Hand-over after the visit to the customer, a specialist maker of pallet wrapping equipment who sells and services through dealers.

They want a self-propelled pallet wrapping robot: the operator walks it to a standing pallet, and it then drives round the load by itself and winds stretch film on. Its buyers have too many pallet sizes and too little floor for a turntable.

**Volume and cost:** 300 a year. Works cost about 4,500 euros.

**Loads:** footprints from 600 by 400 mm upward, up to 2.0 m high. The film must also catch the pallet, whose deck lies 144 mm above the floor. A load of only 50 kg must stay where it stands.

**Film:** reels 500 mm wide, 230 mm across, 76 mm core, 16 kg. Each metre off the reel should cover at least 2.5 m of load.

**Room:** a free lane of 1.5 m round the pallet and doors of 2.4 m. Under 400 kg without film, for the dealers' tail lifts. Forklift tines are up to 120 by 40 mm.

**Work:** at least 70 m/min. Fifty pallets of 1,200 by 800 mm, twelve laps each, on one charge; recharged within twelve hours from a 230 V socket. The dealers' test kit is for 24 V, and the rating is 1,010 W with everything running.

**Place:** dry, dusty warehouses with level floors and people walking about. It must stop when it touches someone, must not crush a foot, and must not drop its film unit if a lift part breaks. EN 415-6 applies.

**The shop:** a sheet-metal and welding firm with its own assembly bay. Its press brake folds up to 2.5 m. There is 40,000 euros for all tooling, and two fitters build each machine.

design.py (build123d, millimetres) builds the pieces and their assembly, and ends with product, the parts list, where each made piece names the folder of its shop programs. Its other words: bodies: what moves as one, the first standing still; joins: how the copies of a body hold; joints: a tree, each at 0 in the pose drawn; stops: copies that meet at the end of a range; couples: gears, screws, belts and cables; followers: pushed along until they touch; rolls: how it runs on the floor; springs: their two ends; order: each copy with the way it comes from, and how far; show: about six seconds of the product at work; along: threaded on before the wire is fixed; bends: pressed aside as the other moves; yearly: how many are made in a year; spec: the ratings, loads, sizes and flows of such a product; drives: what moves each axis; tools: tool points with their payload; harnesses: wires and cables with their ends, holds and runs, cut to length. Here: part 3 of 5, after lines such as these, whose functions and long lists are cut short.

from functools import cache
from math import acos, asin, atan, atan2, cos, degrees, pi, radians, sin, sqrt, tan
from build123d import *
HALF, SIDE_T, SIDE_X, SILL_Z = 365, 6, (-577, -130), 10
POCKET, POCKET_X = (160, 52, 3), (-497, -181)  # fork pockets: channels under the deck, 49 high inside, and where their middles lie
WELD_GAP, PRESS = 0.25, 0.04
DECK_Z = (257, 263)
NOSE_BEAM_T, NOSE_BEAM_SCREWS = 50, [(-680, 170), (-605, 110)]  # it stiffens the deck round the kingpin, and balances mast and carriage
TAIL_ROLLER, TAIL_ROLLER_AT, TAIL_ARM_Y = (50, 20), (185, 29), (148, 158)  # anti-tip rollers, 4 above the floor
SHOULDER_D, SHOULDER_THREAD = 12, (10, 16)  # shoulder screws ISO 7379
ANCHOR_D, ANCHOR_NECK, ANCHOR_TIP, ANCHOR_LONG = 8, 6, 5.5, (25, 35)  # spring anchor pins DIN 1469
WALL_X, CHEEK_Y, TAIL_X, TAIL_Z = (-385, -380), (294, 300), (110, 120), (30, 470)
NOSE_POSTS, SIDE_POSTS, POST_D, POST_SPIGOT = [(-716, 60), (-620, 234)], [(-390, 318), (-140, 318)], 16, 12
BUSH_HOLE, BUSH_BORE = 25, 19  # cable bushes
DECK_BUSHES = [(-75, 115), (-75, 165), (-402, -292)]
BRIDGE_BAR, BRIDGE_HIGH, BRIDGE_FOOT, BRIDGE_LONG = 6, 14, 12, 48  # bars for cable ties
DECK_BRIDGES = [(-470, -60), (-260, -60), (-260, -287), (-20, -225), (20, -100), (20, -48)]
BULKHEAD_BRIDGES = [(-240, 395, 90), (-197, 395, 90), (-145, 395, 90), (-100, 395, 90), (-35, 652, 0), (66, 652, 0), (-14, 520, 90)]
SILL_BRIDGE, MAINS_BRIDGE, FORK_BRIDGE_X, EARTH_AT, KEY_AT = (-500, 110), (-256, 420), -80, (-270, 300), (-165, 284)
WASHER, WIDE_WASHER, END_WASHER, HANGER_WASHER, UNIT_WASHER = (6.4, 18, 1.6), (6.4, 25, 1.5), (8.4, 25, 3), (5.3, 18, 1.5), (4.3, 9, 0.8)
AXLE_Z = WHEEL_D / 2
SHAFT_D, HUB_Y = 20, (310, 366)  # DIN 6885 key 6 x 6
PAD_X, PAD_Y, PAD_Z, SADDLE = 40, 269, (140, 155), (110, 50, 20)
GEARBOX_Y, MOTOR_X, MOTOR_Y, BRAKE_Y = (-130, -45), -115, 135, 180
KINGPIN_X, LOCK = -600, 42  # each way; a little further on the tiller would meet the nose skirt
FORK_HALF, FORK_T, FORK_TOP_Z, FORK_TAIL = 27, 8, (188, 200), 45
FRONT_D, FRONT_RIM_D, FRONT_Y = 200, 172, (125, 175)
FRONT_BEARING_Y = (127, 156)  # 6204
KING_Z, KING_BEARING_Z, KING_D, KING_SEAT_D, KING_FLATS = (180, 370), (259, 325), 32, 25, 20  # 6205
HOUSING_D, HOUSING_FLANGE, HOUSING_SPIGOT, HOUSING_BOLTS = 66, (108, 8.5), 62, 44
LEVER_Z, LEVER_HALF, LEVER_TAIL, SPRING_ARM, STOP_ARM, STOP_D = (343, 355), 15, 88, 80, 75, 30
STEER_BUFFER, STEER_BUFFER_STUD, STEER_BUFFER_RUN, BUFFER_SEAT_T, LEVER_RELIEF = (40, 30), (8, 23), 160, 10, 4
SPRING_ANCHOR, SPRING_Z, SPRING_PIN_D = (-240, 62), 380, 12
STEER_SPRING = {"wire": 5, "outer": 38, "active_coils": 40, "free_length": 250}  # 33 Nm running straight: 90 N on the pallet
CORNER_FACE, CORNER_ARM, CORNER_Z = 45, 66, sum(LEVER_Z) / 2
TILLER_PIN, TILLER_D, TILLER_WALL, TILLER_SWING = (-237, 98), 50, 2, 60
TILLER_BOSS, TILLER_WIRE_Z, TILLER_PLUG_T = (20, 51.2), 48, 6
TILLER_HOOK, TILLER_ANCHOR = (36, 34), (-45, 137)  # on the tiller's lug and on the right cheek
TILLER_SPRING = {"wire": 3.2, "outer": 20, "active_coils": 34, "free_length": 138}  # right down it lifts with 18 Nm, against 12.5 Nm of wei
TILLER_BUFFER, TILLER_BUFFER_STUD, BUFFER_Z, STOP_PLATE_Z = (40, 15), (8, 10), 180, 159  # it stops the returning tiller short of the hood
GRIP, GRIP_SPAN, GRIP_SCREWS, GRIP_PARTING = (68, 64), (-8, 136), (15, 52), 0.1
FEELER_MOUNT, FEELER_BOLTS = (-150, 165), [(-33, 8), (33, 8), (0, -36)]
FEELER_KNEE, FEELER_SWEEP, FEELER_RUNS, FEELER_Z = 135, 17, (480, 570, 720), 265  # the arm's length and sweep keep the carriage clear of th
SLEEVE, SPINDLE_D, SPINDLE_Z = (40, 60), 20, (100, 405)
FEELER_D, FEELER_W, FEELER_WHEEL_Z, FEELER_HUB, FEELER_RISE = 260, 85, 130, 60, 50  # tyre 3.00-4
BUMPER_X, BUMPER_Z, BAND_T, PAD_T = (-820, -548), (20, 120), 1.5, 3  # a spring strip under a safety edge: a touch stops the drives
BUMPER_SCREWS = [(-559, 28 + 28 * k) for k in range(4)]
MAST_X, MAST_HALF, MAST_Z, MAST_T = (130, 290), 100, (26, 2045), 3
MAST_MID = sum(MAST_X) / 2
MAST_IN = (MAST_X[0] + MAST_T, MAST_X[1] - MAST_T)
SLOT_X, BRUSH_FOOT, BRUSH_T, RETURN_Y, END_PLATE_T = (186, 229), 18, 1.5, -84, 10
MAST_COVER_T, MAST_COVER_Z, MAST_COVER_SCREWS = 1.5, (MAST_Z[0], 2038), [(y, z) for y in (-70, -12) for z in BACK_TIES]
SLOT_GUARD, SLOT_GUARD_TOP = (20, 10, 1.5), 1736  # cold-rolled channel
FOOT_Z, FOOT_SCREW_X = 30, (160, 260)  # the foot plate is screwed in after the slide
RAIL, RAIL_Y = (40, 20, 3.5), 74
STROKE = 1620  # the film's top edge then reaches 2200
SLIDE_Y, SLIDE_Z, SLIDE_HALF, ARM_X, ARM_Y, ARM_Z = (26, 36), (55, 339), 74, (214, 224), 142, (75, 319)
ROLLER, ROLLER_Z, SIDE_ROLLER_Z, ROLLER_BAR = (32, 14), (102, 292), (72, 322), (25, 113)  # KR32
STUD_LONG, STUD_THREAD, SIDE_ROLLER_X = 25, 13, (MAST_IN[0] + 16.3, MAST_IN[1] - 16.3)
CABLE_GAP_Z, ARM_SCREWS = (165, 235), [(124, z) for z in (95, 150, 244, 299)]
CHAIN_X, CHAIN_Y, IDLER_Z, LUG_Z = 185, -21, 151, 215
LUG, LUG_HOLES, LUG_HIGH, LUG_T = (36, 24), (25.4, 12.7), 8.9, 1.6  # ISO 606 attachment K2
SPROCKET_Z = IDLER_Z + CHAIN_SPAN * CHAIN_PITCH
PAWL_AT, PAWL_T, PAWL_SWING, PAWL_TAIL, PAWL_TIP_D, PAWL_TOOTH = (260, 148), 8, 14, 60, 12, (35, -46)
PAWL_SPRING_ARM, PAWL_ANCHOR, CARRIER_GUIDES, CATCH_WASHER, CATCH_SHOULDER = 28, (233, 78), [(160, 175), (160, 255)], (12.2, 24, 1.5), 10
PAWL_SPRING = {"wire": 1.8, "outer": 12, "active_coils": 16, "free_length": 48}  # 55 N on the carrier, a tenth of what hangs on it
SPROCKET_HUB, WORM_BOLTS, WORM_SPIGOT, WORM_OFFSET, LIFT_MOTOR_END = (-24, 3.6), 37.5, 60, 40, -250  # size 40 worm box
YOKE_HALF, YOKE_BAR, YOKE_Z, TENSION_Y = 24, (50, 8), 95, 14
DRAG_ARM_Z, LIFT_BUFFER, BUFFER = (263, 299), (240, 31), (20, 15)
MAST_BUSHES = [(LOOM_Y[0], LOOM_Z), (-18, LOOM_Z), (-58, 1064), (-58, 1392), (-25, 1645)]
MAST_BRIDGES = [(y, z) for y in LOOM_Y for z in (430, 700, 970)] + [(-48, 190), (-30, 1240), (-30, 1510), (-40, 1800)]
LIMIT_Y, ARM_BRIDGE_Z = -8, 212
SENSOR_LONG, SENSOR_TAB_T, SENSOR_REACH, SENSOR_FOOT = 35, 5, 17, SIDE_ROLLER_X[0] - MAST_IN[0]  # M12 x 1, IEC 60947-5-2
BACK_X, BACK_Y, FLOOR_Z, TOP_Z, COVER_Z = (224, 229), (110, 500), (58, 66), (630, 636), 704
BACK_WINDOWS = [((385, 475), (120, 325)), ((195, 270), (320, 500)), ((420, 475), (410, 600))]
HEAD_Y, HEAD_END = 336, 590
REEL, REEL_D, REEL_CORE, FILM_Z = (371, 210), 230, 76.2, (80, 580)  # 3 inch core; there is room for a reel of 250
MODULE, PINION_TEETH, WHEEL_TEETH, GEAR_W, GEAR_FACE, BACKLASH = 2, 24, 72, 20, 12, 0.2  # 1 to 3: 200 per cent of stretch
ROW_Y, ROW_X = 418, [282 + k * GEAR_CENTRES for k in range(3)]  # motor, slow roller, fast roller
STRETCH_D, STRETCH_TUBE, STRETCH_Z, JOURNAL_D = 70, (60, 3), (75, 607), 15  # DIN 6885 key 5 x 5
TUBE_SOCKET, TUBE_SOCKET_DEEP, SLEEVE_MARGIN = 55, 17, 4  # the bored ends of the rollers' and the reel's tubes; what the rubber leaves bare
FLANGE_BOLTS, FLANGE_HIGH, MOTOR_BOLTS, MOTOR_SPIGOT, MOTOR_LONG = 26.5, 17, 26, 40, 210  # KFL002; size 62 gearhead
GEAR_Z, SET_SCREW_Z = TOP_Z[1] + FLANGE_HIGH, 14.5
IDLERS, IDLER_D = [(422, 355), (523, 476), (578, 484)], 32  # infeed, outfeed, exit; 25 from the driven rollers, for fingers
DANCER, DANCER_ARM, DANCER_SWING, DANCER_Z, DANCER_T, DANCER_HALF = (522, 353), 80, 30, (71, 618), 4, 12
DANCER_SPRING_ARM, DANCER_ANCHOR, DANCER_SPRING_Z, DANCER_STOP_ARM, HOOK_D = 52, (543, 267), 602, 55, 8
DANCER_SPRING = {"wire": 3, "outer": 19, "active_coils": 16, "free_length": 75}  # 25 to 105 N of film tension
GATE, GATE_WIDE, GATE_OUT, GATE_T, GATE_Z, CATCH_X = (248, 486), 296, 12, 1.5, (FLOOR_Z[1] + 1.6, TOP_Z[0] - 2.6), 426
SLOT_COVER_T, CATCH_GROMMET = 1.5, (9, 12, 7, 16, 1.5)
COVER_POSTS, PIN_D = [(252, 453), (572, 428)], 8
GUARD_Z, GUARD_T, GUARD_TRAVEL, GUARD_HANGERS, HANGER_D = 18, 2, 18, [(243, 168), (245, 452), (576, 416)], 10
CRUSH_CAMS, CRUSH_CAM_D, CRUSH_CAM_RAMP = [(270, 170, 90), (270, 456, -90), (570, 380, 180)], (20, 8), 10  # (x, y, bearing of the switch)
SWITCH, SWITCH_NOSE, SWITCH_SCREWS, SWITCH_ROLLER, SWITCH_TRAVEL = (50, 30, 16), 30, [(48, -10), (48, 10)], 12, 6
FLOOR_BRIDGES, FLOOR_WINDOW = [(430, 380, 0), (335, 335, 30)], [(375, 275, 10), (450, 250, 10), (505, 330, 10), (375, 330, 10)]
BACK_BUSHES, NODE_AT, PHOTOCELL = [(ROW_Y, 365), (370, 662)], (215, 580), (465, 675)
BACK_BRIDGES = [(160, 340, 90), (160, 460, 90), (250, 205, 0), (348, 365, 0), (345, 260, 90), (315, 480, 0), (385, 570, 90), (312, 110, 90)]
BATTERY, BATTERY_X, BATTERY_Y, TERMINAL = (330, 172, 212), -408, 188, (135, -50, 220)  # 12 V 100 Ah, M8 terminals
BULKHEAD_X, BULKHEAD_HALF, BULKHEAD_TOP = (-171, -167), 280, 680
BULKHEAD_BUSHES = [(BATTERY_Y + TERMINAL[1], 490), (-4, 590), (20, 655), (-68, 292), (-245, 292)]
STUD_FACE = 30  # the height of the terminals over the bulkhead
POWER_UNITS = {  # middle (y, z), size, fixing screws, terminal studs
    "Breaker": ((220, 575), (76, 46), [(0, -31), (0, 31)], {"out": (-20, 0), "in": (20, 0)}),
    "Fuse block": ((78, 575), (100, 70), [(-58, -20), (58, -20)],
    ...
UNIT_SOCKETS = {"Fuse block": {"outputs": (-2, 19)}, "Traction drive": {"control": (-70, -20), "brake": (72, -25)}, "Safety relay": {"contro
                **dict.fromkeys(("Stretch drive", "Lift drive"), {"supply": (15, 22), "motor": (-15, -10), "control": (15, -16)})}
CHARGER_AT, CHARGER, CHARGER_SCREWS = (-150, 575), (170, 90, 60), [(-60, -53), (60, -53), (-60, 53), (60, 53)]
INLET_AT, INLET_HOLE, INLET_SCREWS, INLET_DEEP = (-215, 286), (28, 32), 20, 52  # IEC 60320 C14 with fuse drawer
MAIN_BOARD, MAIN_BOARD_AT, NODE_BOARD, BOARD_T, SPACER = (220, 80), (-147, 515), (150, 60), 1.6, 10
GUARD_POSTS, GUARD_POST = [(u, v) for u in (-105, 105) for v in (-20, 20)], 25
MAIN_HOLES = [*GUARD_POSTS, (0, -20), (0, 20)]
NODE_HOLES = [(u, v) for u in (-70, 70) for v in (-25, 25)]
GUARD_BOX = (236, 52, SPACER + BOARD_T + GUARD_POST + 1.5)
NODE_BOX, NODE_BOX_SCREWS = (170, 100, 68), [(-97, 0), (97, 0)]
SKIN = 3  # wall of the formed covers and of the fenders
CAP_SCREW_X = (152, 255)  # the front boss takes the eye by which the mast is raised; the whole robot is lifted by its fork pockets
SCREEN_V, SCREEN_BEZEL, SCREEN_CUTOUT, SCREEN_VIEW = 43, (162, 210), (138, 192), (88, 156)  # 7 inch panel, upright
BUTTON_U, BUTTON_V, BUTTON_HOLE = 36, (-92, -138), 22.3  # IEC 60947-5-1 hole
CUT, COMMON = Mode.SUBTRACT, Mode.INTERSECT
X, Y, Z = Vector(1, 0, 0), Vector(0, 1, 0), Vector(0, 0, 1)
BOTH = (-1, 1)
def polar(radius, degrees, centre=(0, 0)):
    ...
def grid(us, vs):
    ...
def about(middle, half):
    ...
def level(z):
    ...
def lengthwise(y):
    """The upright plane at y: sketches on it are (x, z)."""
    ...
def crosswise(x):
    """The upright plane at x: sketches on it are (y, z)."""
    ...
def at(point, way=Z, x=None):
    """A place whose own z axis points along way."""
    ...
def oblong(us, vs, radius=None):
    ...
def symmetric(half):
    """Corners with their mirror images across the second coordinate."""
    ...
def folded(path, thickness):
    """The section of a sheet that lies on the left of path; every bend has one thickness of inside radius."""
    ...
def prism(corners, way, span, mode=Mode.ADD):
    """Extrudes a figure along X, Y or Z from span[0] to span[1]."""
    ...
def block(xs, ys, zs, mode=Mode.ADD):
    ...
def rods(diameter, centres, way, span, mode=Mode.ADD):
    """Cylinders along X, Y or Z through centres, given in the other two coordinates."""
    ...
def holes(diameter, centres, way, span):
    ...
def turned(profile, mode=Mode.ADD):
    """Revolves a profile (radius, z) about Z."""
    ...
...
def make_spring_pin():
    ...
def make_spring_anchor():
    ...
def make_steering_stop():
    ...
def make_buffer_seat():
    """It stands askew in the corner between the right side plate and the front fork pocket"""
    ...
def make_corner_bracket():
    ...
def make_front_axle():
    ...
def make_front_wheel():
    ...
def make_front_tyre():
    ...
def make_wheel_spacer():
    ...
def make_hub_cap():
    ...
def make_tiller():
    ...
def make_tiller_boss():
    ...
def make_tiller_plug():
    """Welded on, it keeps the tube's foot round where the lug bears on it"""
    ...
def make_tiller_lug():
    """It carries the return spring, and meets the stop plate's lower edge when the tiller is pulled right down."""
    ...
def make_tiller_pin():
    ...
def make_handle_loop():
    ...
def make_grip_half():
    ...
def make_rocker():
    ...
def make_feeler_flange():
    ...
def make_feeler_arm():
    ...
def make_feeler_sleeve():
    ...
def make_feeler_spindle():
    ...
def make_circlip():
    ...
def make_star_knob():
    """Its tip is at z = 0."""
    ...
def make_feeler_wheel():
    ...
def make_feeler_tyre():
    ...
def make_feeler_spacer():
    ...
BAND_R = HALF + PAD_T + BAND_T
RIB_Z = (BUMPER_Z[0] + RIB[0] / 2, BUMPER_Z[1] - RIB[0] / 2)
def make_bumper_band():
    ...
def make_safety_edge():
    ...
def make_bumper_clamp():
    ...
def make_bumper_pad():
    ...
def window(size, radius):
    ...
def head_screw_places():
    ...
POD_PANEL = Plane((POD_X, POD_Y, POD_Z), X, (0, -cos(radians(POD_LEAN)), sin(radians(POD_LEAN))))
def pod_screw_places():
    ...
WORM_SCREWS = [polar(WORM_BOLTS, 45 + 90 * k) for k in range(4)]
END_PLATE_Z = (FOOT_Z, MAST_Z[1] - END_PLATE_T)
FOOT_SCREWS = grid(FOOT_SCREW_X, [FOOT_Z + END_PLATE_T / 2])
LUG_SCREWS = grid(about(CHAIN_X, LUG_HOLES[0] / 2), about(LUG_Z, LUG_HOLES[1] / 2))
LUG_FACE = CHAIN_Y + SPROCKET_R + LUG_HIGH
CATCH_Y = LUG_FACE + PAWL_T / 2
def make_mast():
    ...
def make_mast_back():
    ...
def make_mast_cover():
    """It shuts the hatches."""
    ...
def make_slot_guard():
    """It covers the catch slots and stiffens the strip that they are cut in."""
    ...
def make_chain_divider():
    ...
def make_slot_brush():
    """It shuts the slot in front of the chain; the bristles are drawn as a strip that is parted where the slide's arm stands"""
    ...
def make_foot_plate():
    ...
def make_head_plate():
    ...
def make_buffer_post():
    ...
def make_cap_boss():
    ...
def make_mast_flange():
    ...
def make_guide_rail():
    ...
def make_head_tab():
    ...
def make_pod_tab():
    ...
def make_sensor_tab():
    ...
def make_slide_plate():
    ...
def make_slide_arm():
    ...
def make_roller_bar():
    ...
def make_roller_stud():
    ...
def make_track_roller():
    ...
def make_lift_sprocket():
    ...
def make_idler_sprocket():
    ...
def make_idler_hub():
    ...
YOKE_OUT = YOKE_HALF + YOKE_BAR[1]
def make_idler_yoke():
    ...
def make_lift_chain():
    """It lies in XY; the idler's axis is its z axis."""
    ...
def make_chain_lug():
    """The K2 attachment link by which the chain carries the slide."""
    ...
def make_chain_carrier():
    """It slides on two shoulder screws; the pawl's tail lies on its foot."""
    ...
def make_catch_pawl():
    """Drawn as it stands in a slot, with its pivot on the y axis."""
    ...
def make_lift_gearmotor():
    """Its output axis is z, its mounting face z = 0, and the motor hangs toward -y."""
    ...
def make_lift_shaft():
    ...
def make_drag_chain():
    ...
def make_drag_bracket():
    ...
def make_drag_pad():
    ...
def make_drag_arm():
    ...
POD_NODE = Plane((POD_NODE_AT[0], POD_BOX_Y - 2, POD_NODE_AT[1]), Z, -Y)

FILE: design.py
# ---------------------------------------------------------------- film carriage
ROLLERS = grid(ROW_X[1:], [ROW_Y])
FLANGE_SCREWS = [(x + side * FLANGE_BOLTS, y) for x, y in ROLLERS for side in BOTH]
MOTOR_SCREWS = [polar(MOTOR_BOLTS, 45 + 90 * k) for k in range(4)]
DANCER_CLEAR = degrees(asin((DANCER_HALF + PIN_D / 2) / DANCER_STOP_ARM))
DANCER_STOPS = [polar(DANCER_STOP_ARM, a, DANCER) for a in (-DANCER_CLEAR, DANCER_SWING + DANCER_CLEAR)]
DANCER_SENSOR = polar(28, DANCER_SWING + 11, DANCER)  # the arm slides under it through the whole swing
CATCH_SCREWS, CATCH_LEAD = grid(about(CATCH_X, 14), [GATE[1] - 2]), (CATCH_X, GATE[1] - 6)
GATE_CORNER = Vector(BACK_X[1] - GATE[0], BACK_Y[1] - GATE[1])
GATE_SWING = round(degrees(atan2(GATE_CORNER.Y, GATE_CORNER.X) + acos(GATE_OUT / GATE_CORNER.length)) - 90, 1)
CARRIAGE_NODE = Plane((BACK_X[0], *NODE_AT), Y, -X)
SWITCH_Z = FLOOR_Z[0] - SWITCH[2] / 2
SWITCHES = [Pos(x, y, SWITCH_Z) * Rot(0, 0, bearing) for x, y, bearing in CRUSH_CAMS]
SWITCH_FEET = [place * Pos(*screw) for place, screw in grid(SWITCHES, SWITCH_SCREWS)]
CAM_SEATS = [cam[:2] for cam in CRUSH_CAMS]


def make_carriage_back():
    (near, far), node_top = BACK_Y, NODE_AT[1] + NODE_BOX[1] / 2 + 6
    with BuildPart() as back:
        prism([(near, FLOOR_Z[0], 4), (far, FLOOR_Z[0]), (far, COVER_Z), (HEAD_Y, COVER_Z, 4), (HEAD_Y - 60, node_top, 20), (near, node_top, 10)], X, BACK_X)
        for ys, zs in BACK_WINDOWS:
            prism(oblong(ys, zs, 20), X, BACK_X, CUT)
        holes(6.6, ARM_SCREWS, X, BACK_X)
        holes(BUSH_HOLE, BACK_BUSHES, X, BACK_X)
        holes(3, around(NODE_AT, NODE_HOLES), X, BACK_X)
        holes(4, around(NODE_AT, NODE_BOX_SCREWS), X, BACK_X)
    return back.part


def roller_seats(zs):
    """What both carriage plates have: open slots for the stretch rollers, and the holes of bearings, idlers and pivots."""
    for x, y in ROLLERS:
        prism([(x - 12, y - 12, 11), (x + 12, y - 12, 11), (x + 12, BACK_Y[1] + 1), (x - 12, BACK_Y[1] + 1)], Z, zs, CUT)
    holes(6, FLANGE_SCREWS, Z, zs)
    holes(6.6, IDLERS, Z, zs)
    holes(PIN_D, [DANCER, GATE], Z, zs)


def floor_outline():
    return [(BACK_X[1], 145), (REEL[0] + 40, REEL[1] - 60, 50), (HEAD_END - 50, HEAD_Y - 10, 30), (HEAD_END, HEAD_Y + 30, 20), (HEAD_END, BACK_Y[1], 6), (BACK_X[1], BACK_Y[1])]


def make_carriage_floor():
    with BuildPart() as plate:
        prism(floor_outline(), Z, FLOOR_Z)
        roller_seats(FLOOR_Z)
        holes(11, [REEL], Z, FLOOR_Z)
        prism(FLOOR_WINDOW, Z, FLOOR_Z, CUT)
        holes(HANGER_D + 1.5, GUARD_HANGERS, Z, FLOOR_Z)
        holes(CRUSH_CAM_D[0] + 3, CAM_SEATS, Z, FLOOR_Z)
        holes(4, [(foot.position.X, foot.position.Y) for foot in SWITCH_FEET], Z, FLOOR_Z)
    return plate.part


def make_carriage_top():
    lobe = [(DANCER_ANCHOR[0] + u, DANCER_ANCHOR[1] - 14, 10) for u in (-15, 9)]
    with BuildPart() as plate:
        prism([(BACK_X[1], HEAD_Y), (DANCER[0] - 12, HEAD_Y, 20), *lobe, (HEAD_END, HEAD_Y - 28, 20), (HEAD_END, BACK_Y[1], 3), (BACK_X[1], BACK_Y[1])], Z, TOP_Z)
        roller_seats(TOP_Z)
        holes(MOTOR_SPIGOT + 0.2, [(ROW_X[0], ROW_Y)], Z, TOP_Z)
        holes(5.5, around((ROW_X[0], ROW_Y), MOTOR_SCREWS), Z, TOP_Z)
        holes(PIN_D, DANCER_STOPS, Z, TOP_Z)
        holes(12, [DANCER_SENSOR], Z, TOP_Z)
        holes(HOOK_D, [DANCER_ANCHOR], Z, TOP_Z)
        holes(4.5, CATCH_SCREWS, Z, TOP_Z)
        holes(CATCH_GROMMET[1], [CATCH_LEAD], Z, TOP_Z)
    return plate.part


def make_slot_cover():
    """It shuts the rollers' slots under the gears against fingers."""
    zs = TOP_Z[1], TOP_Z[1] + SLOT_COVER_T
    with BuildPart() as cover:
        prism(oblong((ROLLERS[0][0] - 16, ROLLERS[1][0] + 16), (ROW_Y + 22, BACK_Y[1] - 3), 3), Z, zs)
        holes(4.5, CATCH_SCREWS, Z, zs)
        holes(CATCH_GROMMET[1], [CATCH_LEAD], Z, zs)
    return cover.part


def make_cover_post():
    return post([(12, COVER_Z - 1.5 - TOP_Z[1])], 5, 12)


def make_gear_cover():
    """Drawn upside down."""
    with BuildPart() as cover:
        tray((BACK_X[1] + 0.5, HEAD_END), (-BACK_Y[1], -HEAD_Y), COVER_Z - TOP_Z[1] - 0.5, 1.5, ((0, 1), (1, 1)))
        holes(5.8, [(x, -y) for x, y in COVER_POSTS], Z, (0, 2))
    return cover.part


def socketed_tube(length):
    (outside, wall), seat, deep = STRETCH_TUBE, TUBE_SOCKET / 2, TUBE_SOCKET_DEEP
    end = [(outside / 2, 0), (seat + 0.5, 0), (seat, 0.5), (seat, deep), (outside / 2 - wall, deep + 1)]
    with BuildPart() as tube:
        turned(end + [(r, length - z) for r, z in end[::-1]])
    return tube.part


def make_roller_tube():
    return socketed_tube(STRETCH_Z[1] - STRETCH_Z[0])


def make_roller_sleeve():
    return ring(STRETCH_TUBE[0], STRETCH_D, STRETCH_Z[1] - STRETCH_Z[0] - 2 * SLEEVE_MARGIN)


def journal_steps(shoulder, end):
    """z = 0 is the end of the roller's tube."""
    return stepped([(TUBE_SOCKET + 2 * PRESS, 0), (STRETCH_TUBE[0] - 2, 3), (20, shoulder), (JOURNAL_D - 0.01, end)], start=1 - TUBE_SOCKET_DEEP)


JOURNAL_KEY = GEAR_Z + GEAR_W / 2 + 1 - STRETCH_Z[1]


def make_lower_journal():
    with BuildPart() as journal:
        turned(journal_steps(STRETCH_Z[0] - FLOOR_Z[0], STRETCH_Z[0] - FLOOR_Z[0] + FLANGE_HIGH + 1))
    return journal.part


def make_upper_journal(keyed=True):
    end = GEAR_Z + GEAR_W + 1.5 - STRETCH_Z[1]
    with BuildPart() as journal:
        turned(journal_steps(TOP_Z[1] - STRETCH_Z[1], end))
        holes(5, [(0, 0)], Z, (end - 12, end))
        if keyed:
            keyway(5, 16, JOURNAL_KEY, (JOURNAL_D / 2 - 3, JOURNAL_D))
    return journal.part


def make_flange_bearing():
    with BuildPart() as housing:
        prism([(FLANGE_BOLTS + 16, 0, 7), (0, 22, 18), (-FLANGE_BOLTS - 16, 0, 7), (0, -22, 18)], Z, (0, 7))
        rods(38, [(0, 0)], Z, (0, 12))
        holes(22.1, [(0, 0)], Z, (0, 12))
        holes(6.6, grid(about(0, FLANGE_BOLTS), [0]), Z, (0, 7))
    return housing.part


def make_bearing_insert():
    with BuildPart() as insert:
        add(ring(JOURNAL_D, 22, FLANGE_HIGH, 0.3))
        holes(4, [(0, SET_SCREW_Z)], Y, (0, 12))
    return insert.part


def gear(teeth, cut=True):
    """An involute spur gear with a tooth and the keyway on +X; without cut, its turned blank."""
    pitch = MODULE * teeth / 2
    base, root, tip = pitch * cos(radians(20)), pitch - 1.25 * MODULE, pitch + MODULE

    def half_angle(radius):
        roll = acos(min(base / radius, 1))
        return degrees((pi * MODULE - 2 * BACKLASH) / (4 * pitch) + tan(radians(20)) - radians(20) - tan(roll) + roll)

    radii, hub = [max(base, root), pitch, tip], GEAR_W + 2 - GEAR_FACE
    with BuildPart() as wheel:
        if cut:
            with BuildSketch(level(hub)):
                with BuildLine():
                    for middle in (360 * k / teeth for k in range(teeth)):
                        for side in BOTH:
                            ThreePointArc([polar(r, middle + side * half_angle(r)) for r in radii])
                            if base > root:
                                Line([polar(r, middle + side * half_angle(base)) for r in (root, base)])
                        ThreePointArc([polar(tip, middle + k * half_angle(tip)) for k in (-1, 0, 1)])
                        ThreePointArc([polar(root, middle + a) for a in (half_angle(root), 180 / teeth, 360 / teeth - half_angle(root))])
                make_face()
            extrude(amount=GEAR_FACE)
        else:
            rods(2 * tip, [(0, 0)], Z, (hub, GEAR_W + 2))
        rods(26, [(0, 0)], Z, (0, hub))
        holes(JOURNAL_D, [(0, 0)], Z, (0, GEAR_W + 2))
        chamfer(wheel.edges().filter_by(GeomType.CIRCLE).filter_by(lambda edge: edge.is_closed and edge.radius < JOURNAL_D * 0.6), 0.5)
        if cut:
            hub_keyway(5, JOURNAL_D, (0, GEAR_W + 2))
    return wheel.part


def make_pinion():
    return gear(PINION_TEETH)


def make_gear_wheel():
    return gear(WHEEL_TEETH)


def make_stretch_gearmotor():
    with BuildPart() as motor:
        turned(stepped([(66, 12 - MOTOR_LONG), (70, -62), (62, 0), (MOTOR_SPIGOT, 5)], start=-MOTOR_LONG))
        holes(20.06, [(0, 0)], Z, (-40, 5))
        holes(5, MOTOR_SCREWS, Z, (-12, 0))
    return motor.part


def make_stretch_shaft():
    seat = GEAR_Z - TOP_Z[0]
    with BuildPart() as shaft:
        turned(stepped([(20, seat), (JOURNAL_D - 0.01, seat + GEAR_W + 1.5)], start=-39.9))
        keyway(5, 16, seat + GEAR_W / 2 + 1, (JOURNAL_D / 2 - 3, JOURNAL_D))
        holes(5, [(0, 0)], Z, (seat + GEAR_W - 11, seat + GEAR_W + 2))
    return shaft.part


def make_film_roller():
    with BuildPart() as roller:
        turned(stepped([(IDLER_D, DANCER_Z[1] - 3)], 12.1, DANCER_Z[0] + DANCER_T + 3))
        holes(IDLER_D - 4, [(0, 0)], Z, (DANCER_Z[0] + 20, DANCER_Z[1] - 16))
    return roller.part


def roller_spindle(zs):
    with BuildPart() as spindle:
        low, high = DANCER_Z[0] + DANCER_T + 2.8, DANCER_Z[1] - 2.8
        turned(stepped([(15, low), (12, high), (15, zs[1])], start=zs[0]))
        holes(6, [(0, 0)], Z, (zs[0], zs[0] + 16))
        holes(6, [(0, 0)], Z, (zs[1] - 16, zs[1]))
    return spindle.part


IDLER_SPAN, DANCER_SPAN = (FLOOR_Z[1], TOP_Z[0]), (DANCER_Z[0] + DANCER_T, DANCER_Z[1])
DANCER_POST_Z = (FLOOR_Z[1] + 1, TOP_Z[0] - 2)


def make_dancer_post():
    with BuildPart() as part:
        turned(stepped([(16, DANCER_POST_Z[1])], start=DANCER_POST_Z[0]))
        holes(10, [(0, 0)], Z, (DANCER_POST_Z[0], DANCER_POST_Z[0] + 15))
        holes(10, [(0, 0)], Z, (DANCER_POST_Z[1] - 15, DANCER_POST_Z[1]))
    return part.part


def make_dancer_arm():
    with BuildPart() as arm:
        with BuildSketch():
            with Locations((DANCER_ARM / 2, 0)):
                SlotCenterToCenter(DANCER_ARM, 2 * DANCER_HALF)
            Circle(15)
        extrude(amount=DANCER_T)
        for d, x in ((16 + WELD_GAP, 0), (HOOK_D + 0.4, DANCER_SPRING_ARM), (6.6, DANCER_ARM)):
            holes(d, [(x, 0)], Z, (0, DANCER_T))
    return arm.part


def make_gate():
    """Its hinge is the z axis. It is pulled open by its free edge: a handle would catch on the load."""
    (low, high), t = GATE_Z, GATE_T
    with BuildPart() as gate:
        prism(folded([(-12, low), (GATE_OUT, low), (GATE_OUT, high), (-12, high)], t), X, (-10, GATE_WIDE))
        block((CATCH_X - GATE[0] - 28, GATE_WIDE), (-13, GATE_OUT + 1), (high - 6, high), CUT)
        block((IDLERS[1][0] - GATE[0] - 20, GATE_WIDE), (-13, GATE_OUT + 1), (low, low + 6), CUT)
        holes(PIN_D + 0.3, [(0, 0)], Z, GATE_Z)
        with BuildSketch(lengthwise(GATE_OUT)):
            with Locations((GATE_WIDE / 2 - 15, (low + high) / 2)):
                with GridLocations(26, 90, 8, 5):
                    SlotOverall(70, 6, rotation=90)
        extrude(amount=t, mode=CUT)
    return gate.part


def make_gate_catch():
    with BuildPart() as catch:
        block(about(CATCH_X, 22), (GATE[1] - 14, GATE[1] + GATE_OUT - GATE_T), (TOP_Z[0] - 24, TOP_Z[0]))
        holes(4, CATCH_SCREWS, Z, (TOP_Z[0] - 10, TOP_Z[0]))
    return catch.part


def make_crush_plate():
    """It lies under the carriage's back, its floor and the dancer."""
    end = DANCER[0] + DANCER_ARM + IDLER_D / 2
    with BuildPart() as plate:
        prism([(BACK_X[0], BACK_Y[0], 5), (REEL[0] + 45, REEL[1] - 65, 50), (end, HEAD_Y, 20), (end, BACK_Y[1], 20), (BACK_X[0], BACK_Y[1], 5)], Z, (0, GUARD_T))
        holes(5.5, GUARD_HANGERS + CAM_SEATS, Z, (0, GUARD_T))
    return plate.part


def make_crush_pin():
    """Its cone is the cam that opens a crush switch."""
    (foot, tip), top = (d / 2 for d in CRUSH_CAM_D), SWITCH_Z - GUARD_Z - GUARD_T
    with BuildPart() as pin:
        turned([(0, 0), (foot, 0), (foot, top - CRUSH_CAM_RAMP), (tip, top), (0, top)])
        holes(5, [(0, 0)], Z, (0, 10))
    return pin.part


def make_crush_hanger():
    under, top = (z - GUARD_Z - GUARD_T for z in FLOOR_Z)
    with BuildPart() as hanger:
        turned(stepped([(16, under - GUARD_TRAVEL), (HANGER_D, top)]))
        for zs in ((0, 10), (top - 10, top)):
            holes(5, [(0, 0)], Z, zs)
    return hanger.part


def make_crush_switch():
    """Its plunger lies on the x axis, and its cam on the z axis."""
    long, wide, high = SWITCH
    with BuildPart() as switch:
        prism(oblong((SWITCH_NOSE, SWITCH_NOSE + long), about(0, wide / 2), 2), Z, about(0, high / 2))
        holes(8.1, [(0, 0)], X, (SWITCH_NOSE, SWITCH_NOSE + 14 + SWITCH_TRAVEL))
        holes(4.3, SWITCH_SCREWS, Z, about(0, high))
    return switch.part


def make_crush_plunger():
    flank = atan((CRUSH_CAM_D[0] - CRUSH_CAM_D[1]) / 2 / CRUSH_CAM_RAMP)
    roller = (CRUSH_CAM_D[1] + SWITCH_ROLLER / cos(flank)) / 2
    with BuildPart() as plunger:
        rods(8, [(0, 0)], X, (roller, SWITCH_NOSE + 14))
        rods(SWITCH_ROLLER, [(roller, 0)], Y, about(0, 2.5))
    return plunger.part


REEL_BEARING_Z = (FLOOR_Z[1] + 3, FILM_Z[1] - 40)  # 6004
REEL_TUBE_Z = (FILM_Z[0] + 25, FILM_Z[1] - 55)
REEL_SEAT, REEL_SPIGOT = 42 / 2 - PRESS, TUBE_SOCKET / 2 + PRESS  # radii: bearing 6004, tube


def make_reel_shaft():
    low, high = REEL_BEARING_Z
    with BuildPart() as shaft:
        turned(stepped([(20, low + 12), (25, high), (20, high + 11.7)], start=FLOOR_Z[1] + 0.3))
        holes(10, [(0, 0)], Z, (FLOOR_Z[1], FLOOR_Z[1] + 22))
        holes(8, [(0, 0)], Z, (high - 6, high + 12))
    return shaft.part


def make_reel_table():
    low, pilot = REEL_BEARING_Z[0], REEL_CORE / 2 - 0.3
    with BuildPart() as table:
        turned([(REEL_SEAT, low + 0.5), (21.5, low), (54, low), (55, low + 1), (55, FILM_Z[0] - 1), (54, FILM_Z[0]), (pilot, FILM_Z[0]),
                (pilot, REEL_TUBE_Z[0] - 10), (31, REEL_TUBE_Z[0]), (REEL_SPIGOT, REEL_TUBE_Z[0]),
                (REEL_SPIGOT, REEL_TUBE_Z[0] + 14), (26, REEL_TUBE_Z[0] + 16), (18, REEL_TUBE_Z[0] + 16), (18, low + 12), (REEL_SEAT, low + 12)])
    return table.part


def make_reel_cone():
    high, pilot, foot = REEL_BEARING_Z[1], REEL_CORE / 2 - 0.3, REEL_TUBE_Z[1]
    with BuildPart() as cone:
        turned([(18, foot - 16), (26, foot - 16), (REEL_SPIGOT, foot - 14), (REEL_SPIGOT, foot), (pilot - 2, foot), (pilot, foot + 4),
                (pilot, high + 2), (28, high + 24), (21.5, high + 24), (REEL_SEAT, high + 23.5), (REEL_SEAT, high), (18, high)])
    return cone.part


def make_reel_tube():
    return socketed_tube(REEL_TUBE_Z[1] - REEL_TUBE_Z[0])


def make_film_reel():
    return ring(REEL_CORE, REEL_D, FILM_Z[1] - FILM_Z[0])


# ---------------------------------------------------------------- electrics
def make_battery():
    long, wide, high = BATTERY
    with BuildPart() as battery:
        prism(window((long, wide), 8), Z, (0, high))
        chamfer(battery.edges().group_by(Axis.Z)[0], 2)
        terminals = grid(about(0, TERMINAL[0]), TERMINAL[1:2])
        rods(20, terminals, Z, (high, TERMINAL[2]))
        rods(8, terminals, Z, (high, TERMINAL[2] + 12))
    return battery.part

def electric_unit(size, screws, height):
    """A case with fixing ears."""
    prism(window(size, 4), Z, (0, height))
    for u, v in screws:
        along_u = abs(u) > size[0] / 2
        block(about(u - 2 * along_u * (1 if u > 0 else -1), 8 if along_u else 6), about(v - 2 * (not along_u) * (1 if v > 0 else -1), 6 if along_u else 8), (0, 4))
    holes(4.5, screws, Z, (0, 4))


def power_unit(name):
    _, size, screws, studs = POWER_UNITS[name]
    with BuildPart() as unit:
        electric_unit(size, screws, STUD_FACE - 4)
        for place in studs.values():
            rods(14, [place], Z, (0, STUD_FACE))
            rods(6, [place], Z, (0, STUD_FACE + 10))
        for u, v in UNIT_SOCKETS.get(name, {}).values():
            block(about(u, 12), about(v, 9), (0, STUD_FACE))
    return unit.part


def make_charger():
    with BuildPart() as charger:
        electric_unit(CHARGER[:2], CHARGER_SCREWS, CHARGER[2])
        with Locations((0, 0, CHARGER[2])), GridLocations(12, 0, 13, 1):
            Box(6, CHARGER[1], 16, mode=CUT)  # cooling ribs
    return charger.part


def make_mains_inlet():
    """Its back is moulded over the terminals and grips the cord."""
    with BuildPart() as inlet:
        prism(window((2 * INLET_SCREWS + 10, INLET_HOLE[1] + 3), 6), Z, (0, 3))
        prism(window([s - 0.6 for s in INLET_HOLE], 2), Z, (14 - INLET_DEEP, 0))
        rods(10, [(0, 0)], Z, (-INLET_DEEP, 0))
        prism(oblong(about(0, 12.2), about(5, 8.2), 2), Z, (-14, 3), CUT)
        prism(oblong(about(0, 12), (-14, -6), 1), Z, (3, 4))  # fuse drawer
        holes(3.4, grid(about(0, INLET_SCREWS), [0]), Z, (0, 3))
    return inlet.part


def bare_board(size, mounts):
    with BuildPart() as board:
        prism(window(size, None), Z, (0, BOARD_T))
        holes(3.2, mounts, Z, (0, BOARD_T))
    return board.part


def make_main_board():
    return bare_board(MAIN_BOARD, MAIN_HOLES)


def make_node_board():
    return bare_board(NODE_BOARD, NODE_HOLES)


def make_board_guard():
    """It lies on four posts over the main board. The boards are shielded by covers, not sealed to IP54"""
    long, high, deep = GUARD_BOX
    with BuildPart() as guard:
        prism(folded([(long / 2, 2), (long / 2, deep), (-long / 2, deep), (-long / 2, 2)], 1.5), Y, about(0, high / 2))
        holes(3.4, GUARD_POSTS, Z, about(deep, 2))
    return guard.part


def make_node_cover():
    """A hat section, shut at the top against drips; the cables come in from below."""
    (long, high, deep), t, foot = NODE_BOX, 1.5, NODE_BOX_SCREWS[1][0] + 8
    with BuildPart() as cover:
        prism(folded([(foot, t), (long / 2, t), (long / 2, deep), (-long / 2, deep), (-long / 2, t), (-foot, t)], t), Y, (2.5 * t - high / 2, high / 2))
        prism(folded([(high / 2, deep), (-high / 2, deep), (-high / 2, 1)], t), X, about(0, long / 2 - 2.5 * t))
        holes(4.8, NODE_BOX_SCREWS, Z, (0, t))
    return cover.part


# ---------------------------------------------------------------- places
HERE = Pos()
DRIVE_HUBS = [at((0, 0, AXLE_Z), Y * side, X) for side in BOTH]
FRONT_HUBS = [STEER * at((0, 0, FRONT_D / 2), Y * side, X) for side in BOTH]
TAIL_HUBS = [at((TAIL_ROLLER_AT[0], side * TAIL_ARM_Y[1], TAIL_ROLLER_AT[1]), Y * side, X) for side in BOTH]
TILLER = STEER * Pos(TILLER_PIN[0], 0, TILLER_PIN[1])
TILLER_AXIS, HANDLE = TILLER * at((0, 0, 0), Y, X), TILLER * GRIP_PLANE.location
TILLER_OUTLET = TILLER * at(TILLER_UP * TILLER_WIRE_Z + TILLER_WIRE_WAY * (TILLER_D / 2), TILLER_WIRE_WAY)
HANDLE_SIDES = [HANDLE * Rot(0, 0, turn) for turn in (0, 180)]
TILLER_SPRING_Y = ANCHOR_LONG[0] - ANCHOR_TIP - FORK_T / 2
TILLER_ANCHORS = [place * at((x, TILLER_SPRING_Y, z), way) for place, (x, z), way in ((TILLER, TILLER_HOOK, Y), (STEER, TILLER_ANCHOR, -Y))]
FEELER = STEER * Pos(FEELER_AT.X, FEELER_AT.Y) * Rot(0, 0, FEELER_SWEEP)
FEELER_KNOB = FEELER * at((0, SPINDLE_D / 2, FEELER_Z), Y, X)
STOP_AZIMUTH = LOCK + degrees(asin((LEVER_HALF + STOP_D / 2) / STOP_ARM))
SPRING_PINS = [STEER * Pos(0, SPRING_ARM), Pos(*SPRING_ANCHOR)]
LIFT_UNIT, LIFT_IDLER = at((MAST_X[0], CHAIN_Y, SPROCKET_Z), X, Y), at((CHAIN_X, CHAIN_Y, IDLER_Z), X, Y)
LIFT_SPROCKET = LIFT_UNIT * Pos(0, 0, CHAIN_X - MAST_X[0])
TRACK_ROLLERS = [at((MAST_MID + side * ROLLER_BAR[1] / 2, RAIL_Y, z), X * side, Y) for side, z in grid(BOTH, ROLLER_Z)]
TRACK_ROLLERS += [at((x, SLIDE_Y[1], z), Y, X) for x, z in grid(SIDE_ROLLER_X, SIDE_ROLLER_Z)]
ROLLER_NUTS = [at((x, SLIDE_Y[0], z), -Y, X) for x, z in grid(SIDE_ROLLER_X, SIDE_ROLLER_Z)]
PAWL = Pos(PAWL_AT[0], LUG_FACE, PAWL_AT[1]) * Rot(0, PAWL_SWING, 0)
CATCH_SEATS = [at((x, SLIDE_Y[0], z), -Y) for x, z in (*CARRIER_GUIDES, PAWL_AT)]
PAWL_SPRING_Y = PAWL_T + ANCHOR_TIP - ANCHOR_LONG[0]
PAWL_ANCHORS = [PAWL * at((-PAWL_SPRING_ARM, PAWL_SPRING_Y, 0), -Y), at((PAWL_ANCHOR[0], LUG_FACE + PAWL_SPRING_Y, PAWL_ANCHOR[1]), -Y)]
LIMIT_TABS = [at((SIDE_ROLLER_X[0], LIMIT_Y, z), -Y, -X) for z in (SIDE_ROLLER_Z[0], SIDE_ROLLER_Z[1] + STROKE)]
PHOTOCELL_TAB = at((BACK_X[0] - SENSOR_FOOT, *PHOTOCELL), -Y, X)
SENSORS = {  # where the lock nut stands, and how far the face lies under it; each gap is set by the thread
    "Corner sensor-1": (CORNER_SEAT, CORNER_ARM - CORNER_FACE), "Limit sensor-1": (LIMIT_TABS[0], SENSOR_REACH), "Limit sensor-2": (LIMIT_TABS[1], SENSOR_REACH),
    "Dancer sensor-1": (Pos(*DANCER_SENSOR, TOP_Z[1]), TOP_Z[1] - DANCER_Z[1] - DANCER_T - 2), "Photocell-1": (PHOTOCELL_TAB, SENSOR_REACH)}
SENSOR_AT = {name: seat * Pos(0, 0, -reach) for name, (seat, reach) in SENSORS.items()}
SCREEN = POD_PANEL.location * Pos(0, SCREEN_V)
BUTTONS = [POD_PANEL.location * Pos(u, v) for v, u in grid(BUTTON_V, about(0, BUTTON_U))]  # up, down, stop, start
GEARS = [Pos(x, ROW_Y) * Rot(0, 0, 180 / PINION_TEETH * (k != 1)) for k, x in enumerate(ROW_X)]
FLANGES = [at((x, y, z), Z * side, X * side) for side, z in zip(BOTH, (FLOOR_Z[0], TOP_Z[1])) for x, y in ROLLERS]
PIN_SEATS = [([DANCER, GATE], FLOOR_Z[0], 1), ([DANCER, GATE, *DANCER_STOPS], TOP_Z[1], -1)]
DANCER_ROLLER, DANCER_HOOK = polar(DANCER_ARM, 0, DANCER), polar(DANCER_SPRING_ARM, 0, DANCER)
HOOK_NUTS = [(DANCER_HOOK, DANCER_Z[1] - 4), (DANCER_HOOK, DANCER_Z[1] + DANCER_T), (DANCER_ANCHOR, TOP_Z[0] - 4)]
BULKHEAD = crosswise(BULKHEAD_X[1]).location
UNIT_AT = {name: BULKHEAD * Pos(*middle) for name, (middle, *_) in POWER_UNITS.items()}
CHARGER_SEAT, INLET, BOARD_SEAT = at((BULKHEAD_X[0], *CHARGER_AT), -X, Y), at((TAIL_X[1], *INLET_AT), X, Y), BULKHEAD * Pos(*MAIN_BOARD_AT)
COVER_SEATS = head_screw_places() + pod_screw_places()
NODE_SEATS = [POD_NODE.location, CARRIAGE_NODE.location]
MAIN_FEET = [BOARD_SEAT * Pos(*p) for p in MAIN_HOLES]
POD_FEET, CARRIAGE_FEET = ([seat * Pos(*p) for p in NODE_HOLES] for seat in NODE_SEATS)
BUSHES = [at((x, y, DECK_Z[0]), -Z) for x, y in DECK_BUSHES] + [
    at((x, y, z), -X) for x, seats in ((BULKHEAD_X[0], BULKHEAD_BUSHES), (MAST_X[0], MAST_BUSHES), (BACK_X[0], BACK_BUSHES)) for y, z in seats]
BRIDGE_SEATS = {
    "Fork crown": [STEER * at((FORK_BRIDGE_X, 0, FORK_TOP_Z[0]), -Z, X)], "Deck": [Pos(x, y, DECK_Z[1]) for x, y in DECK_BRIDGES],
    "Bulkhead": [BULKHEAD * Pos(y, z) * Rot(0, 0, turn) for y, z, turn in BULKHEAD_BRIDGES] + [at((BULKHEAD_X[0], *MAINS_BRIDGE), -X, Z)],
    "Left side plate": [at((SILL_BRIDGE[0], SIDE_T - HALF, SILL_BRIDGE[1]), Y, X)],
    "Mast": [at((MAST_IN[0], y, z), X, Z) for y, z in MAST_BRIDGES], "Carriage back": [at((BACK_X[0], y, z), -X, Y) * Rot(0, 0, turn) for y, z, turn in BACK_BRIDGES],
    "Carriage floor": [Pos(x, y) * Rot(0, 0, turn) * at((0, 0, FLOOR_Z[0]), -Z, X) for x, y, turn in FLOOR_BRIDGES],
    "Slide arm": [at((ARM_X[0], ARM_Y - BRIDGE_LONG / 2, ARM_BRIDGE_Z), -X, Y)]}
BRIDGES, RIDING_BRIDGES = sum(BRIDGE_SEATS.values(), []), len(BACK_BRIDGES + FLOOR_BRIDGES) + 1


def up(z):
    return Pos(0, 0, z)


def strung(first, second, pin):
    """The place and the length of a tension spring between the middles of two pins."""
    a, b = Vector(first), Vector(second)
    return at(a + (b - a).normalized() * (pin / 2), b - a), round((b - a).length - pin, 2)


STEER_SPRING_AT, STEER_SPRING_LONG = strung(*(pin.position + Z * SPRING_Z for pin in SPRING_PINS), SPRING_PIN_D + STEER_SPRING["wire"])
DANCER_SPRING_AT, DANCER_SPRING_LONG = strung((*DANCER_HOOK, DANCER_SPRING_Z), (*DANCER_ANCHOR, DANCER_SPRING_Z), HOOK_D + DANCER_SPRING["wire"])
TILLER_SPRING_AT, TILLER_SPRING_LONG = strung(*(pin.position for pin in TILLER_ANCHORS), ANCHOR_D + TILLER_SPRING["wire"])
PAWL_SPRING_AT, PAWL_SPRING_LONG = strung(*(pin.position for pin in PAWL_ANCHORS), ANCHOR_D + PAWL_SPRING["wire"])


def make_steering_spring():
    return coil(STEER_SPRING, STEER_SPRING_LONG)


def make_tiller_spring():
    return coil(TILLER_SPRING, TILLER_SPRING_LONG)


def make_pawl_spring():
    return coil(PAWL_SPRING, PAWL_SPRING_LONG)


def make_dancer_spring():
    return coil(DANCER_SPRING, DANCER_SPRING_LONG)


if __name__ == "__main__":
    assembly = Compound(children=[
        HERE * make_deck(),  # Deck-1
        *[Pos(x, 0) * make_fork_pocket() for x in POCKET_X],  # Fork pocket
        HERE * make_nose_beam(),  # Nose beam-1
        *[Pos(x, y, DECK_Z[1]) * cap_screw(10, 25) for x, y in symmetric(NOSE_BEAM_SCREWS)],  # Nose beam screw
        Pos(0, -HALF) * make_left_side_plate(),  # Left side plate-1
        Pos(0, HALF - SIDE_T) * make_right_side_plate(),  # Right side plate-1
        HERE * make_front_wall(),  # Front wall-1
        *[Pos(0, y) * make_axle_cheek() for y in (-CHEEK_Y[1], CHEEK_Y[0])],  # Axle cheek
        HERE * make_tail_plate(),  # Tail plate-1
        *[Pos(0, y) * make_tail_arm() for y in (-TAIL_ARM_Y[1], TAIL_ARM_Y[0])],  # Tail arm
        *[hub * up(0.2) * ring(SHOULDER_D + 0.2, TAIL_ROLLER[0], TAIL_ROLLER[1] - 0.4, 1) for hub in TAIL_HUBS],  # Tail roller
        *[hub * shoulder_screw(TAIL_ROLLER[1]) for hub in TAIL_HUBS],  # Tail roller screw
        *[Pos(0, y, PAD_Z[1]) * make_axle_saddle() for y in about(0, PAD_Y)],  # Axle saddle
        *[Pos(x, y, DECK_Z[1]) * make_hood_post() for x, y in symmetric(NOSE_POSTS + SIDE_POSTS)],  # Hood post
        HERE * make_bulkhead(),  # Bulkhead-1
        *[Pos(BULKHEAD_X[1], y, DECK_Z[1]) * make_gusset() for y in about(0, BULKHEAD_HALF - 8)],  # Gusset
        *[Pos(BATTERY_X, y, DECK_Z[1]) * make_battery_tray() for y in about(0, BATTERY_Y)],  # Battery tray
        *[Pos(BATTERY_X, y, DECK_Z[1]) * make_tray_liner() for y in about(0, BATTERY_Y)],  # Tray liner
        Pos(*SPRING_ANCHOR) * make_spring_anchor(),  # Spring anchor-1
        *[Pos(KINGPIN_X, 0, DECK_Z[1]) * Pos(*polar(STOP_ARM, a)) * make_steering_stop() for a in about(-90, STOP_AZIMUTH)],  # Steering stop
        CORNER_SEAT * make_corner_bracket(),  # Corner bracket-1
        *[place * make_tie_bridge() for place in BRIDGES],  # Tie bridge
        *[place * flanged_bush(BUSH_BORE, BUSH_HOLE + 0.6, 8, 29, 2) for place in BUSHES],  # Cable bush

        up(AXLE_Z) * make_transaxle(),  # Transaxle-1
        at((MOTOR_X, GEARBOX_Y[1], AXLE_Z), Y, X) * make_traction_motor(),  # Traction motor-1
        at((MOTOR_X, MOTOR_Y, AXLE_Z), Y, X) * make_traction_brake(),  # Traction brake-1
        *[hub * make_half_shaft() for hub in DRIVE_HUBS],  # Half shaft
        *[at((x, y, PAD_Z[0]), -Z) * cap_screw(10, 30) for x, y in grid(about(0, PAD_X), about(0, PAD_Y))],  # Axle screw
        *[hub * up(sum(HUB_Y) / 2) * key(6, 40, SHAFT_D) for hub in DRIVE_HUBS],  # Wheel key
        *[hub * make_drive_wheel() for hub in DRIVE_HUBS],  # Drive wheel
        *[hub * make_drive_tyre() for hub in DRIVE_HUBS],  # Drive tyre
        *[hub * up(HUB_Y[1]) * ring(*END_WASHER) for hub in DRIVE_HUBS],  # Wheel washer
        *[hub * up(HUB_Y[1] + END_WASHER[2]) * hex_bolt(8, 20) for hub in DRIVE_HUBS],  # Wheel bolt

        STEER * Pos(0, -FORK_HALF - FORK_T) * make_left_fork_cheek(),  # Left fork cheek-1
        STEER * Pos(0, FORK_HALF) * make_right_fork_cheek(),  # Right fork cheek-1
        STEER * make_fork_crown(),  # Fork crown-1
        STEER * Pos(FORK_NOSE, 0) * make_stop_plate(),  # Stop plate-1
        STEER * at((FORK_NOSE, 0, BUFFER_Z), -X) * make_buffer(TILLER_BUFFER, TILLER_BUFFER_STUD),  # Tiller buffer-1
        STEER * make_kingpin(),  # Kingpin-1
        FRONT_HUBS[1] * make_front_axle(),  # Front axle-1
        Pos(KINGPIN_X, 0) * make_kingpin_housing(),  # Kingpin housing-1
        *[Pos(KINGPIN_X + x, y, DECK_Z[1] + HOUSING_FLANGE[1]) * cap_screw(8, 14) for x, y in HOUSING_SCREWS],  # Housing screw
        *[STEER * up(z) * inner_ring(25, 52, 15) for z in KING_BEARING_Z],  # Kingpin inner ring
        *[STEER * up(z) * outer_ring(25, 52, 15) for z in KING_BEARING_Z],  # Kingpin outer ring
        STEER * up(KING_BEARING_Z[0] + 15) * make_kingpin_spacer(),  # Kingpin spacer-1
        STEER * up(LEVER_Z[0] - 3) * ring(25.2, 33, 3),  # Kingpin washer-1
        STEER * make_steering_lever(),  # Steering lever-1
        STEER * up(LEVER_Z[1]) * nut(20, 30, 10),  # Kingpin nut-1
        *[place * make_spring_pin() for place in SPRING_PINS],  # Spring pin
        STEER_SPRING_AT * make_steering_spring(),  # Steering spring-1
        *[hub * make_front_wheel() for hub in FRONT_HUBS],  # Front wheel
        *[hub * make_front_tyre() for hub in FRONT_HUBS],  # Front tyre
        *[hub * up(y) * inner_ring(20, 47, 14) for hub, y in grid(FRONT_HUBS, FRONT_BEARING_Y)],  # Front inner ring
        *[hub * up(y) * outer_ring(20, 47, 14) for hub, y in grid(FRONT_HUBS, FRONT_BEARING_Y)],  # Front outer ring
        *[hub * up(FRONT_BEARING_Y[0] + 14) * make_wheel_spacer() for hub in FRONT_HUBS],  # Wheel spacer
        *[hub * up(FRONT_BEARING_Y[1] + 14) * ring(*END_WASHER) for hub in FRONT_HUBS],  # Front washer
        *[hub * up(FRONT_BEARING_Y[1] + 14 + END_WASHER[2]) * button_screw(8, 16) for hub in FRONT_HUBS],  # Front screw
        *[hub * up(FRONT_Y[1]) * make_hub_cap() for hub in FRONT_HUBS],  # Hub cap

        TILLER * make_tiller(),  # Tiller-1
        TILLER_AXIS * make_tiller_boss(),  # Tiller boss-1
        TILLER * make_tiller_lug(),  # Tiller lug-1
        *[TILLER * at((0, side * TILLER_BOSS[1] / 2, 0), Y * side) * flanged_bush(12, 14 + PRESS, 15, 20, 1) for side in BOTH],  # Tiller bush
        TILLER_OUTLET * flanged_bush(3.6, 14, 4, 17, 1.5),  # Tiller grommet-1
        TILLER * at(TILLER_PATH[0], -TILLER_UP) * make_tiller_plug(),  # Tiller plug-1
        TILLER_AXIS * make_tiller_pin(),  # Tiller pin-1
        TILLER_AXIS * up(FORK_HALF + FORK_T) * ring(*WIDE_WASHER),  # Tiller washer-1
        TILLER_AXIS * up(FORK_HALF + FORK_T + WIDE_WASHER[2]) * button_screw(6, 12),  # Tiller screw-1
        *[place * anchor_pin(ANCHOR_LONG[0]) for place in TILLER_ANCHORS],  # Tiller anchor
        TILLER_SPRING_AT * make_tiller_spring(),  # Tiller spring-1
        *[side * make_handle_loop() for side in HANDLE_SIDES],  # Handle loop
        *[side * make_grip_half() for side in HANDLE_SIDES],  # Grip half
        *[side * at((TILLER_D / 2 + 5, 0, w), X) * tapping_screw(4.2, 13) for side, w in grid(HANDLE_SIDES, GRIP_SCREWS)],  # Grip screw
        HANDLE * up(GRIP_SPAN[1]) * make_rocker(),  # Rocker switch-1

        STEER * Pos(FEELER_MOUNT[0], FORK_HALF + FORK_T, FEELER_MOUNT[1]) * make_feeler_flange(),  # Feeler flange-1
        *[STEER * at((x, FORK_HALF + 2 * FORK_T, z), Y) * cap_screw(8, 16) for x, z in around(FEELER_MOUNT, FEELER_BOLTS)],  # Feeler screw
        STEER * make_feeler_arm(),  # Feeler arm-1
        BUFFER_SEAT * make_buffer_seat(),  # Buffer seat-1
        BUFFER_SEAT * make_buffer(STEER_BUFFER, STEER_BUFFER_STUD),  # Steering buffer-1
        FEELER * up(FEELER_Z) * make_feeler_sleeve(),  # Feeler sleeve-1
        FEELER_KNOB * make_star_knob(),  # Star knob-1
        FEELER * make_feeler_spindle(),  # Feeler spindle-1
        *[FEELER * up(z) * make_circlip() for z in CLIP_Z],  # Circlip
        FEELER * up(FEELER_WHEEL_Z) * make_feeler_wheel(),  # Feeler wheel-1
        FEELER * up(FEELER_WHEEL_Z) * make_feeler_tyre(),  # Feeler tyre-1
        *[FEELER * up(SPINDLE_Z[0] + z) * inner_ring(15, 35, 11) for z in (0, FEELER_HUB - 11)],  # Feeler inner ring
        *[FEELER * up(SPINDLE_Z[0] + z) * outer_ring(15, 35, 11) for z in (0, FEELER_HUB - 11)],  # Feeler outer ring
        FEELER * up(SPINDLE_Z[0] + 11) * make_feeler_spacer(),  # Feeler spacer-1
        FEELER * up(SPINDLE_Z[0] - WASHER[2]) * ring(*WASHER),  # Feeler washer-1
        FEELER * at((0, 0, SPINDLE_Z[0] - WASHER[2]), -Z) * button_screw(6, 12),  # Spindle screw-1

        HERE * make_bumper_band(),  # Bumper band-1
        *[up(z) * make_safety_edge() for z in RIB_Z],  # Safety edge
        *[Pos(0, y) * make_bumper_pad() for y in (-HALF - PAD_T, HALF)],  # Bumper pad
        *[Pos(0, y) * make_bumper_clamp() for y in (-BAND_R - 4, BAND_R)],  # Bumper clamp
        *[at((x, side * (BAND_R + 4), z), Y * side) * button_screw(6, 16) for side, (x, z) in grid(BOTH, BUMPER_SCREWS)],  # Bumper screw

        HERE * make_mast(),  # Mast-1
        HERE * make_mast_back(),  # Mast back-1
        Pos(MAST_X[1] + SLOT_GUARD[1], CATCH_Y, MAST_COVER_Z[0]) * Rot(0, 0, 90) * make_slot_guard(),  # Slot guard-1
        HERE * make_mast_cover(),  # Mast cover-1
        *[at((MAST_X[1] + MAST_COVER_T, y, z), X) * button_screw(4, 6) for y, z in MAST_COVER_SCREWS],  # Back screw
        HERE * make_chain_divider(),  # Chain divider-1
        HERE * make_slot_brush(),  # Slot brush-1
        up(END_PLATE_Z[0]) * make_foot_plate(),  # Foot plate-1
        *[at((x, side * MAST_HALF, z), Y * side) * button_screw(5, 12) for side, (x, z) in grid(BOTH, FOOT_SCREWS)],  # Foot screw
        up(END_PLATE_Z[1]) * make_head_plate(),  # Head plate-1
        HERE * make_mast_flange(),  # Mast flange-1
        *[at((MAST_X[0], y, z), X) * cap_screw(10, 20) for y, z in MAST_BOLTS],  # Mast screw
        *[Pos(x, RAIL_Y, END_PLATE_Z[0] + END_PLATE_T + 10) * Rot(0, 0, 90 * side) * make_guide_rail() for x, side in zip(MAST_IN, BOTH)],  # Guide rail
        *[Pos(x, 0, MAST_Z[1]) * make_cap_boss() for x in CAP_SCREW_X],  # Cap boss
        at((*LIFT_BUFFER, END_PLATE_Z[1]), -Z) * make_buffer_post(),  # Buffer post-1
        *[at((*LIFT_BUFFER, z + side * BUFFER[1]), Z * -side) * make_buffer() for side, z in zip(BOTH, (SLIDE_Z[0], SLIDE_Z[1] + STROKE))],  # Lift buffer
        *[place * up(-SKIN) * Rot(0, 0, 90) * make_head_tab() for place in head_screw_places()],  # Head tab
        *[place * up(-SKIN) * Rot(0, 0, 90) * make_pod_tab() for place in pod_screw_places()],  # Pod tab
        *[place * make_sensor_tab() for place in (*LIMIT_TABS, PHOTOCELL_TAB)],  # Sensor tab
        HERE * make_slide_plate(),  # Slide plate-1
        HERE * make_slide_arm(),  # Slide arm-1
        *[at((MAST_MID, RAIL_Y, z), X) * make_roller_bar() for z in ROLLER_Z],  # Roller bar
        *[place * make_roller_stud() for place in TRACK_ROLLERS],  # Roller stud
        *[place * make_track_roller() for place in TRACK_ROLLERS],  # Track roller
        *[place * ring(13, 24, 2.5) for place in ROLLER_NUTS],  # Roller washer
        *[place * up(2.5) * nut(12, 18, 6) for place in ROLLER_NUTS],  # Roller nut
        LIFT_UNIT * make_lift_gearmotor(),  # Lift gearmotor-1
        LIFT_UNIT * make_lift_shaft(),  # Lift shaft-1
        *[LIFT_UNIT * Pos(u, v, MAST_T) * cap_screw(6, 12) for u, v in WORM_SCREWS],  # Lift motor screw
        LIFT_SPROCKET * up(sum(SPROCKET_HUB) / 2) * key(6, 22, 18),  # Lift key-1
        LIFT_SPROCKET * make_lift_sprocket(),  # Lift sprocket-1
        LIFT_SPROCKET * up(SPROCKET_HUB[1]) * ring(*WIDE_WASHER),  # Sprocket washer-1
        LIFT_SPROCKET * up(SPROCKET_HUB[1] + WIDE_WASHER[2]) * cap_screw(6, 16),  # Sprocket screw-1
        LIFT_IDLER * make_idler_sprocket(),  # Idler sprocket-1
        LIFT_IDLER * make_idler_hub(),  # Idler hub-1
        Pos(CHAIN_X, CHAIN_Y) * make_idler_yoke(),  # Idler yoke-1
        LIFT_IDLER * up(YOKE_OUT) * hex_bolt(12, 80),  # Idler bolt-1
        LIFT_IDLER * at((0, 0, -YOKE_OUT), -Z) * nut(12, 18, 10.8, 3.6),  # Idler nut-1
        *[at((CHAIN_X, y, FOOT_Z), -Z) * hex_bolt(8, 75) for y in about(CHAIN_Y, TENSION_Y)],  # Tension screw
        *[Pos(CHAIN_X, y, FOOT_Z + END_PLATE_T) * nut(8, 13, 6.8) for y in about(CHAIN_Y, TENSION_Y)],  # Tension nut
        LIFT_IDLER * make_lift_chain(),  # Lift chain-1
        HERE * make_chain_lug(),  # Chain lug-1
        *[at((x, LUG_FACE - LUG_T, z), -Y) * cap_screw(4, 8) for x, z in LUG_SCREWS],  # Lug screw
        Pos(0, LUG_FACE) * make_chain_carrier(),  # Chain carrier-1
        PAWL * make_catch_pawl(),  # Catch pawl-1
        *[place * ring(*CATCH_WASHER) for place in CATCH_SEATS],  # Slide washer
        *[place * shoulder_screw(CATCH_SHOULDER) for place in CATCH_SEATS],  # Slide screw
        PAWL_ANCHORS[0] * anchor_pin(ANCHOR_LONG[0]),  # Pawl pin-1
        PAWL_ANCHORS[1] * anchor_pin(ANCHOR_LONG[1]),  # Pawl anchor-1
        PAWL_SPRING_AT * make_pawl_spring(),  # Pawl spring-1
        HERE * make_drag_chain(),  # Energy chain-1

        HERE * make_drag_pad(),  # Drag pad-1
        HERE * make_drag_arm(),  # Drag arm-1
        HERE * make_drag_bracket(),  # Energy chain end-1
